Visit note: a maker of 100 W mains power supplies

The customer winds its own switch-mode transformers and wants a second source for the unwound kit: a ferrite core of the EER28 size with a pinned bobbin. It needs 1,000,000 sets a year. Its winders wind the bobbin off the core, then close the core by hand and fix it with their own tape or glue.

**Must fit**
- Stocks of other makers' EER28 parts, piece for piece. Core half 28.5 x 11.5 x 14 mm, round centre leg 9.9 mm. The window of a closed pair is never less than 21.2 mm across and 18.7 mm high.
- The existing 1.6 mm board: ten holes of 1.1 to 1.3 mm, in two rows of five, 5 mm pitch, rows 17.5 mm apart. Pins must show at least 1.5 mm on the solder side.
- A board area of 32 x 26 mm, with 35 mm of headroom.

**Must do**
- Work at 100 kHz and 0.2 T, with the core at up to 100 °C and 2 A in a pin.
- Ungapped inductance factor of at least 2,000 nH.
- Winding room of 72 mm², which the present windings fill.
- Take leads up to 0.8 mm over the enamel.
- Survive a few seconds' dip of the wrapped pins in solder at about 400 °C.
- Flame class V-0.
- At least 3 mm over surface and through air from any pin to the core. The customer insulates between windings itself.
- Hold every pin against a 10 N pull.
- Let a winder find pin 1 from either end and tell the rows apart.

**Our side**
We make parts for wound components. Our moulding shop does not reliably fill thermoset walls much thinner than 1.2 mm; thermoplastics go thinner.

# The design

**What is fixed and what is open**

The EER28 size settles the core's outline and centre leg, and the board settles where the pins stand. I can choose how the kit stands, the ferrite, the bobbin's plastic and walls, the way the pins are held and the path of the leads. Three load cases matter: flux in the ferrite, a 10 N pull on all five pins of a row at once, and the solder dip.

The core could lie flat on the board with its legs parallel to it. A closed pair is then 28.5 x 28 mm before any pins, and the area is only 26 mm one way. Standing upright, the pair needs 28 mm of height, which the headroom allows. So the tube is vertical, with both pin rows at one end, outside the core back. The set covers 28.5 x 23.5 mm.

**The ferrite**

At 100 kHz I take manganese-zinc power ferrite with a permeability of about 2,300. Nickel-zinc has the higher resistance, but that pays at megahertz, and its lower permeability would cost inductance here. The centre leg has π/4 x 9.9² = 77 mm², so a turn carries 4.44 x 100,000 x 0.2 x 77e-6 = 6.8 V. Saturation at 100 °C is near 0.39 T, about twice the working flux.

Each outer leg and back carries half the flux and so needs 38.5 mm². A back 4.4 mm thick gives 4.4 x 11.5 = 50.6 mm², and an outer leg has about 44 mm². The window is then 19.2 mm high for the pair and 21.8 mm across. Fired ferrite scatters by 1 to 2%, and the window still stays above 18.7 and 21.2 mm.

The halves are pressed from powder along the legs and fired. That asks for one outline along the stroke, no undercut and no feather edges, hence 0.4 mm chamfers on the outside corners and rounded tips on the outer legs. All three leg ends lie in one plane, so one grinding pass finishes them and the two halves are the same piece. With a magnetic path of about 64 mm and 0.01 mm left at each of the two joints, the inductance factor is μ0 x 77 mm² / (64/2,300 + 0.02 mm) = 2,020 nH. Better contact raises it.

**Winding room against solder heat**

The bobbin's plastic is the hardest choice. Glass-filled PBT would fill thin walls: a 12 mm tube and 0.8 mm flanges would leave 4.5 x 17 = 76.5 mm² for the winding. But it melts well below the solder pot, and the pins would lean while the leads are tinned. Phenolic (bakelite, in a V-0 grade) does not melt, but it needs walls near 1.2 mm.

I take phenolic and spend all the window I can. The flanges are 21 mm across and 18.6 mm over both, which leaves 0.2 and 0.1 mm in the smallest window. The bore is 10.3 mm at its narrowest, for a 9.9 mm leg that also scatters. A 12.7 mm tube then has a 1.2 mm wall at mid-length and about 1.13 mm beside the flanges, where a 0.3 mm root radius helps. The flanges start at 1.3 mm and taper to 1.2 mm at the tabs. The winding bay is 16 mm long and 4.15 mm deep, or 66 mm². That is short of 72, and taking 0.1 mm off both bore and tube would win back only 0.8 mm².

**Getting the leads to the pins**

Two rails carry the pins, one on each side of the core back. The channel between them is 12 mm wide for an 11.5 mm back, so the rails also keep that half from turning. Ribs 1.6 mm high do the same at the other end. Four slots, 1.7 mm wide just inside their rounded mouths, split each rail into five pin blocks. The inner two widen toward the winding, and the outer two lean 18° toward the middle, where the leads come from.

Without a barrier, a pin's face would be only 2.6 mm from the core back. A wall 4.1 mm high stands between them. The shortest way is now about 1.1 mm to the wall, 1.1 mm across its top and 2.5 mm down to the core, or 4.6 mm after the rounded edges. A wall 3.3 mm high would do for the bare pin, but a 0.8 mm lead wrapped right up to its top could sit only 2.5 mm from an oversize core. The same walls seat on the board and hold the core back 2.5 mm off it. Behind each pin there is at least 1.0 mm for the wrapped lead.

A cut corner marks pin 1 on its rail, and a groove at pin 4 marks that row. At the other end a cut corner and a thicker tab mark pin 1 again.

The tool parts along the tube, and two slides form the bay and slots. So the bore narrows from both ends to mid-length, the bay widens outward by 0.5° a side, and the rails have 1° of draft. There are no snaps: the customer fixes the core, and a snap would load brittle ferrite. With 0.6 mm of end play in its own core, the bobbin never holds the ground faces apart.

**Holding ten million pins a year**

Moulding the pins in would mean loading ten wires into a hot tool for every bobbin. I press them in afterwards, 3 mm deep into cored blind holes. The wire is 0.8 mm: a 1.0 mm pin would leave only 0.1 mm of play in the smallest board hole, too little over ten pins. Tinned C10C steel stays straighter than copper under wrapping. Even if the 100 kHz current keeps to a 0.04 mm skin of steel, a pin of about 14 mΩ at 2 A makes only 0.06 W.

The holes are 0.79 mm, but a cored hole this small may come out near 0.87 mm, where plain wire would fall out. Four ridges, 0.94 mm over their crests, still overlap that hole by 0.07 mm. The wire is bought tinned, then cut, pointed and knurled in one pass.

A full row pulls the rail about its neck, where the flange is 17.2 mm wide and 1.25 mm thick. The moment is 5 x 10 N x 2.75 mm = 138 N·mm, and the stress is 138 / (17.2 x 1.25²/6) = 31 MPa. I estimate 42 MPa in the 0.3 mm fillet, against a bending strength of 70 to 90 MPa.

**Order of assembly**

1. Press the ten pins to the floors of their holes, with the rails on an anvil, as the necks should not take the pressing force.
2. Stand one core half on its back.
3. Lower the bobbin over its centre leg, pins up, ribs astride the back.
4. Lower the second half between the rails until the ground faces meet.

**Check against the brief**

- Fit with EER28 parts: met as drawn, not yet shown as moulded. In the smallest window the bobbin keeps 0.1 mm endways and 0.2 mm across, so the moulding's tolerance must be settled within that, or the flanges drawn smaller.
- Board holes: met, with 0.3 mm of play in the smallest. Pins show 3.4 − 1.6 = 1.8 mm.
- Area and headroom: met, at 28.5 x 23.5 mm and 30.5 mm high, or 31.1 mm with the end play taken up.
- 100 kHz, 0.2 T, 100 °C: to be tested wound. I estimate 2.2 W of core loss.
- Pin current of 2 A: met, by the 0.06 W above.
- Inductance factor: to be tested. The worst joint leaves almost no margin, and a batch of low permeability could fall short. With that joint the limit is about 2,260, so the ferrite must be bought to that minimum or the faces ground to meet closer.
- Winding room: missed, 66 mm² against 72, or 8%. The bobbin must go over to a V-0 liquid-crystal polymer, with a 12 mm tube and a 0.8 mm tab flange: 4.5 x (18.6 − 0.8 − 1.3) = 74 mm². That plastic costs more and also melts below the solder pot's 400 °C, if well above PBT, so its solder dip, pin grip and rail strength must be tested first.
- Leads of 0.8 mm: met, with 1.0 mm behind the pins.
- Solder dip and V-0: to be tested on moulded bobbins.
- Pin to core: met, at about 4.6 mm for the bare pin, or 4.1 mm with a core 2% oversize. A 0.8 mm lead wrapped right up to the wall's top still leaves 4.1 − 0.8 = 3.3 mm.
- Pin pull: the rail holds by calculation; the grip is to be tested.
- Marks for pin 1 and the rows: met.
- A million sets a year: not shown. Mould cavities and pin-pressing time have still to be worked out.

The press fit is the weak spot. Taken as purely elastic, the plain wire's 0.01 mm of interference puts 7,000 x 0.01 / (0.79 x 1.3) = 68 MPa round the hole, more than I would ask of plain phenolic in tension, and the ridges add to it. I expect the pin to shave and bed the skin of the hole instead, but no sum shows it. Before release the hole must be opened past the wire's 0.8 mm, so that only the ridges bite. The first shots must be checked for splits, and the tool's core pins sized from them.

**Too little room for the windings**

The model below still has the phenolic bobbin. That holds up its release, as the present windings do not fit.

design.py (build123d, millimetres) builds the pieces and their assembly, and ends with product, the parts list, where each made piece names the folder of its shop programs. Its other words: bodies: what moves as one, the first standing still; joins: how the copies of a body hold; joints: a tree, each at 0 in the pose drawn; after: joints that move first; loose: taken away before the rest moves; stops: copies that meet at the end of a range; order: each copy with the way it comes from, and how far; show: about six seconds of the product at work; yearly: how many are made in a year; spec: the ratings, loads, sizes and flows of such a product; tools: tool points with their payload.

FILE: design.py
"""EC28 (EER28) ferrite core set with a vertical 5+5 pin bobbin: the unwound kit, pins up."""
from math import cos, isclose, radians, tan

from build123d import *


# Core half: EER28
CORE_W, CORE_D, CORE_H = 28.5, 11.5, 14
BACK_T = 4.4  # leaves the EER28 window: 19.2 high for the pair, 18.7 at least
WINDOW_D, WINDOW_MOUTH = 21.8, 19.8
LEG_D = 9.9  # round centre leg, without an air gap
CORE_CHAMFER, LEG_TIP_R = 0.4, 0.5

# Pins: the vertical EER28 footprint, for board holes of 1.1 to 1.3
PINS, PITCH, ROW_SPAN = 5, 5, 17.5
PIN_D, PIN_FREE, PIN_CHAMFER = 0.8, 7.5, 0.1  # the wire's diameter is over its tin
PIN_HOLE_D, PIN_GRIP = 0.79, 3  # a light press fit, down to the floor of a cored hole
KNURL_D, KNURL_L, KNURL_RIDGES = 0.94, 2, 4  # the ridges cut their own grooves and grip a wide hole too
PIN_MOUTH_D = 1.2
PIN_L = PIN_GRIP + PIN_FREE

# Bobbin: z = 0 is the outer face of the tab flange
BOBBIN_W, BOBBIN_D = 25, 23.5
BOBBIN_L, FLANGE_D = 18.6, 21  # within the least EER28 window, 18.7 high and 21.2 across
TUBE_D, TUBE_ROOT_R = 12.7, 0.3
BORE_D, BORE_DRAFT = 10.3, 0.5  # narrowest at mid-length
FLANGE_T, BAY_DRAFT = 1.3, 0.5
CHANNEL_W = 12  # room for a core back between the rails, and between the ribs
DRAFT, CORNER_R, EDGE_R = 1, 0.3, 0.2

# Tab flange
TAB_SPAN = 17.6
NOTCH_X, NOTCH_W, NOTCH_DEPTH, NOTCH_FLARE = 3, 2.3, 2.7, 8
RIB_L, RIB_T, RIB_H = 16.8, 1.9, 1.6
TAB_R, SEAM_STEP = 0.4, 0.1

# Pin rails and standoff walls
RAIL_TOP = 22
SLOT_W, SLOT_MOUTH_R = 1.7, 0.4
INNER_SLOT_DEPTH, OUTER_SLOT_DEPTH = 3.4, 2.8
SLOT_KNEE, SLOT_LEAN = 2.6, 18  # from this far under the rail's top, the slots lean toward its middle
WALL_T, WALL_H, WALL_DRAFT = 1.3, 4.1, 0.5
BEAD_R, BEAD_H, SCALLOP_R = 1.5, 0.6, 0.8
POST_W, POST_H, POST_ANGLE = 1.8, 1.2, 55
KEY_CHAMFER, KEY_R, KEY_GROOVE_D = 1.5, 1.5, 2
EJECTOR_D, EJECTOR_DEPTH, EJECTOR_X, EJECTOR_Y = 1.5, 0.05, 9.4, 10.6

PIN_PLACES = GridLocations(PITCH, ROW_SPAN, PINS, 2).locations
EJECTOR_PLACES = GridLocations(EJECTOR_X, 2 * EJECTOR_Y, 3, 2).locations


def make_core_half():
    with BuildPart() as core:
        with BuildSketch() as outline:
            Rectangle(CORE_W, CORE_D)
            chamfer(outline.vertices(), CORE_CHAMFER)
        extrude(amount=BACK_T)
        with BuildSketch(Plane.XY.offset(BACK_T)) as legs:
            add(outline.sketch)
            Circle(WINDOW_D / 2, mode=Mode.SUBTRACT)
            Rectangle(WINDOW_MOUTH, CORE_D, mode=Mode.SUBTRACT)
            fillet(legs.vertices().group_by(lambda v: abs(v.X))[0], LEG_TIP_R)
            Circle(LEG_D / 2)
        extrude(amount=CORE_H - BACK_T)
    return core.part


def pin_rail():
    """The rail on the +y side: five pin blocks, four wire slots and the standoff wall."""
    foot, wall_face = BOBBIN_L - FLANGE_T, CHANNEL_W / 2 + WALL_T
    knee, front = RAIL_TOP - SLOT_KNEE, Plane.XZ.offset(-BOBBIN_D / 2)
    lean = (knee - foot) * tan(radians(SLOT_LEAN))
    with BuildPart() as rail:
        with BuildSketch(Plane.XY.offset(foot)), Locations((0, CHANNEL_W / 2)):
            Trapezoid(BOBBIN_W, (BOBBIN_D - CHANNEL_W) / 2, 90 - DRAFT, align=(Align.CENTER, Align.MIN))
        extrude(amount=RAIL_TOP - foot, taper=DRAFT)
        top = rail.faces().sort_by(Axis.Z)[-1]

        # Standoff wall: a bead between each two pins, a post at each end
        with BuildSketch(Plane.XY.offset(RAIL_TOP)) as wall:
            Rectangle(BOBBIN_W + 2 * POST_W, 2 * wall_face)
            with Locations((0, wall_face + BEAD_H - BEAD_R)), GridLocations(PITCH, 0, PINS - 1, 1):
                Circle(BEAD_R)
            with Locations((0, wall_face + POST_H / 2)), GridLocations(BOBBIN_W, 0, 2, 1):
                Trapezoid(2 * POST_W, POST_H, POST_ANGLE)
            fillet(wall.vertices().filter_by_position(Axis.X, -BOBBIN_W / 2, BOBBIN_W / 2), SCALLOP_R)
            add(Pos(Z=-RAIL_TOP) * top, mode=Mode.INTERSECT)
        with BuildPart() as standoff:
            extrude(wall.sketch, WALL_H)
            draft(standoff.faces().filter_by(Plane.XY, reverse=True), Plane.XY.offset(RAIL_TOP), WALL_DRAFT)
            fillet(standoff.edges().group_by(Axis.Z)[-1], EDGE_R)
        shelf = rail.faces().filter_by(Plane.XY).sort_by(Axis.Z)[1]
        fillet(shelf.edges().filter_by_position(Axis.Y, 0, ROW_SPAN / 2), EDGE_R)

        # Wire slots
        for x, depth, outer_lean in ((PITCH / 2, INNER_SLOT_DEPTH, 0), (1.5 * PITCH, OUTER_SLOT_DEPTH, lean)):
            a, b = x - SLOT_W / 2, x + SLOT_W / 2
            above, below = RAIL_TOP + 1, 2 * foot - knee
            with BuildPart(mode=Mode.SUBTRACT) as slots:
                with BuildSketch(front):
                    Polygon((a, above), (a, knee), (a - 2 * lean, below),
                            (b - 2 * outer_lean, below), (b, knee), (b, above), align=None)
                extrude(amount=depth)
                draft(slots.faces().filter_by(Plane.XZ, reverse=True), front, DRAFT)
                mirror(about=Plane.YZ)
        fronts = rail.faces().sort_by(Axis.Y)[-PINS:]
        fillet(fronts.edges().filter_by(Axis.X, reverse=True), SLOT_MOUTH_R)
    return rail.part


def make_bobbin():
    edge, middle = BOBBIN_D / 2, BOBBIN_L / 2
    floor, roof = FLANGE_T, BOBBIN_L - FLANGE_T
    rail = pin_rail()
    with BuildPart() as bobbin:
        # Tab flange, with a cut corner at pin 1
        with BuildSketch(mode=Mode.PRIVATE) as notches:
            with Locations((0, NOTCH_DEPTH / 2 - edge)), GridLocations(2 * NOTCH_X, 0, 2, 1):
                Trapezoid(NOTCH_W, NOTCH_DEPTH, 90 - NOTCH_FLARE)
            mirror(about=Plane.XZ)  # the far tabs repeat the near ones
        with BuildSketch() as flange:
            Trapezoid(TAB_SPAN, edge, 90 - DRAFT, align=(Align.CENTER, Align.MIN))
            mirror(about=Plane.XZ)
            chamfer(flange.vertices().group_by(Axis.Y)[0].sort_by(Axis.X)[-1], KEY_CHAMFER)
            Circle(FLANGE_D / 2)
            add(notches.sketch, mode=Mode.SUBTRACT)
            corners = flange.vertices().filter_by(lambda v: abs(v.Y) > CORNER_R)
            key, *others = corners.sort_by_distance((TAB_SPAN / 2, KEY_CHAMFER - edge))
            fillet(others, TAB_R)
            fillet(flange.vertices().sort_by_distance(key)[0], KEY_R)
        extrude(amount=FLANGE_T)

        # A rib on each side of the core back, and a pad under the tab at pin 1, set in at the mould's seam
        with BuildSketch() as ribs:
            with GridLocations(0, CHANNEL_W + RIB_T, 1, 2):
                Rectangle(RIB_L, RIB_T)
            with Locations((NOTCH_X, -edge)):
                Rectangle(RIB_L / 2 - NOTCH_X, edge - CHANNEL_W / 2, align=Align.MIN)
            fillet(ribs.vertices(), CORNER_R)
            offset(flange.sketch, -SEAM_STEP, mode=Mode.INTERSECT)
        extrude(amount=RIB_H, dir=(0, 0, -1))
        sides = bobbin.faces().filter_by(Plane.XY, reverse=True).filter_by_position(Axis.Z, -RIB_H, 0)
        draft(sides, Plane.XY, -DRAFT)
        fillet(bobbin.edges().group_by(Axis.Z)[0], EDGE_R)  # leads the core in

        # Pin flange and rails, with a fillet where they meet
        with BuildSketch(Plane.XY.offset(BOBBIN_L)):
            Circle(FLANGE_D / 2)
            Rectangle(BOBBIN_W, CHANNEL_W + WALL_T, mode=Mode.INTERSECT)
        extrude(amount=-FLANGE_T)
        with PolarLocations(0, 2):
            add(rail)  # the far rail's slots repeat the near ones
        fillet(bobbin.edges(Select.NEW).filter_by_position(Axis.Z, roof + EDGE_R, RAIL_TOP), CORNER_R)

        # Tube and winding bay: the bay widens toward both slides of the mould
        with Locations((0, 0, middle)):
            Cylinder(TUBE_D / 2 + 2 * TUBE_ROOT_R, roof - floor)
        flare = BOBBIN_D * tan(radians(BAY_DRAFT))
        with BuildPart(mode=Mode.SUBTRACT) as bay:
            with BuildSketch(Plane.YZ):
                Polygon((0, floor), (BOBBIN_D, floor - flare), (BOBBIN_D, roof + flare), (0, roof), align=None)
            extrude(amount=BOBBIN_W, both=True)
            Cylinder(TUBE_D / 2, 2 * BOBBIN_L, mode=Mode.SUBTRACT)
            fillet(bay.edges().filter_by(GeomType.ELLIPSE), TUBE_ROOT_R)
            mirror(about=Plane.XZ)
        cheeks = bobbin.faces().filter_by(lambda f: isclose(abs(f.normal_at().Z), cos(radians(BAY_DRAFT))))
        rims = cheeks.edges().filter_by(lambda e: abs(e.center().Y) > CHANNEL_W / 2 + WALL_T)
        fillet(rims, EDGE_R)  # leads bend over these

        # Bore for the EER28 centre legs
        mouth = BORE_D / 2 + middle * tan(radians(BORE_DRAFT))
        with BuildSketch(Plane.XZ):
            Polygon((0, 0), (mouth, 0), (BORE_D / 2, middle), (mouth, BOBBIN_L), (0, BOBBIN_L), align=None)
        revolve(axis=Axis.Z, mode=Mode.SUBTRACT)

        # Polarity keys on the near rail: a cut corner at pin 1, a groove at pin 4
        with BuildSketch(Plane.XY.offset(RAIL_TOP)):
            with Locations((BOBBIN_W / 2, -edge)):
                RegularPolygon(KEY_CHAMFER, 4)
            with Locations((-PITCH, -edge)):
                Circle(KEY_GROOVE_D / 2)
        extrude(amount=-middle, mode=Mode.SUBTRACT)

        # Ejector seats, and a blind hole with a lead-in for each pin
        with Locations((0, 0, RAIL_TOP)):
            with Locations(EJECTOR_PLACES):  # three on the far rail too
                Hole(EJECTOR_D / 2, EJECTOR_DEPTH)
            with Locations(PIN_PLACES):
                CounterSinkHole(PIN_HOLE_D / 2, PIN_MOUTH_D / 2, PIN_GRIP, 90)
    return bobbin.part


def make_pin():
    with BuildPart() as pin:
        with BuildSketch():
            Circle(PIN_D / 2)
        extrude(amount=PIN_L)
        chamfer(pin.edges().filter_by(GeomType.CIRCLE), PIN_CHAMFER)
        with BuildSketch(Plane.XY.offset(PIN_GRIP / 2)):
            RegularPolygon(KNURL_D / 2, KNURL_RIDGES, rotation=45)
        extrude(amount=KNURL_L / 2, both=True)
    return pin.part


if __name__ == "__main__":
    core_half, bobbin, pin = make_core_half(), make_bobbin(), make_pin()
    assembly = Compound(children=[
        Location((0, 0, 0)) * core_half,  # Core half-1
        Location((0, 0, 2 * CORE_H), (180, 0, 0)) * core_half,  # Core half-2
        Location((0, 0, BACK_T)) * bobbin,  # Bobbin-1
        *[Location((0, 0, BACK_T + RAIL_TOP - PIN_GRIP)) * place * pin for place in PIN_PLACES],  # Pin
    ])

pins = [f"Pin-{n + 1}" for n in range(2 * PINS)]
UP, LIFT = [0, 0, 1], 22

product = {
    "name": "EC28 ferrite core set with vertical 5+5 pin bobbin",
    "yearly": 1000000,
    "pieces": {
        "Core half": {"folder": "core_half", "material": "ceramic ferrite MnZn", "finish": "#7d7f7e ceramic"},
        "Bobbin": {"folder": "bobbin", "material": "bakelite", "finish": "black plastic"},
        "Pin": {"folder": "pin", "material": "cold-heading steel C10C", "finish": "tin"},
    },
    "bodies": {"lower half": ["Core half-1"], "bobbin": ["Bobbin-1", *pins], "upper half": ["Core half-2"]},
    "joins": [[name, "Bobbin-1", "press"] for name in pins],
    # The kit comes apart for winding; the user tapes or glues the halves afterwards.
    "joints": [
        {"name": "lift core", "type": "slide", "on": "lower half", "moves": "upper half",
         "at": [0, 0, CORE_H], "axis": UP, "range": [0, 2 * LIFT], "loose": True},
        {"name": "lift bobbin", "type": "slide", "on": "lower half", "moves": "bobbin",
         "at": [0, 0, BACK_T], "axis": UP, "range": [0, LIFT], "loose": True, "after": {"lift core": 2 * LIFT}},
    ],
    "stops": [
        {"joint": "lift core", "at": 0, "between": ["Core half-2", "Core half-1"]},
        {"joint": "lift bobbin", "at": 0, "between": ["Bobbin-1", "Core half-1"]},
    ],
    "order": [
        {"group": "pinned bobbin", "steps": [{"put": ["Bobbin-1"]}, {"put": pins, "from": UP, "travel": PIN_L}]},
        {"put": ["Core half-1"]},
        {"put": ["@pinned bobbin"], "from": UP, "travel": LIFT},
        {"put": ["Core half-2"], "from": UP, "travel": LIFT},
    ],
    "show": [
        {"move": {"lift core": LIFT + CORE_H}, "seconds": 1.5},
        {"move": {"lift bobbin": CORE_H}, "seconds": 1.5},
        {"move": {"lift bobbin": 0}, "seconds": 1.5},
        {"move": {"lift core": 0}, "seconds": 1.5},
    ],
    "spec": {
        "size": [CORE_W, BOBBIN_D, BACK_T + RAIL_TOP + PIN_FREE],
        "grams": 33,
        "mates": [["Core half-1", "EER28 core"], ["Core half-2", "EER28 core"], ["Bobbin-1", "EER28 bobbin"],
                  ["Pin-1", "EER28 board footprint"]],
        "swap": {"pull": UP, "grip": "Core half-2", "live": False, "tools": False},
        "volts": 230, "amps": 2, "hz": 100000, "watts_lost": 2.2, "cooling": "AN", "ip": 0,
        "loads": [{"on": "Pin-1", "newtons": 10, "way": UP}],
    },
}
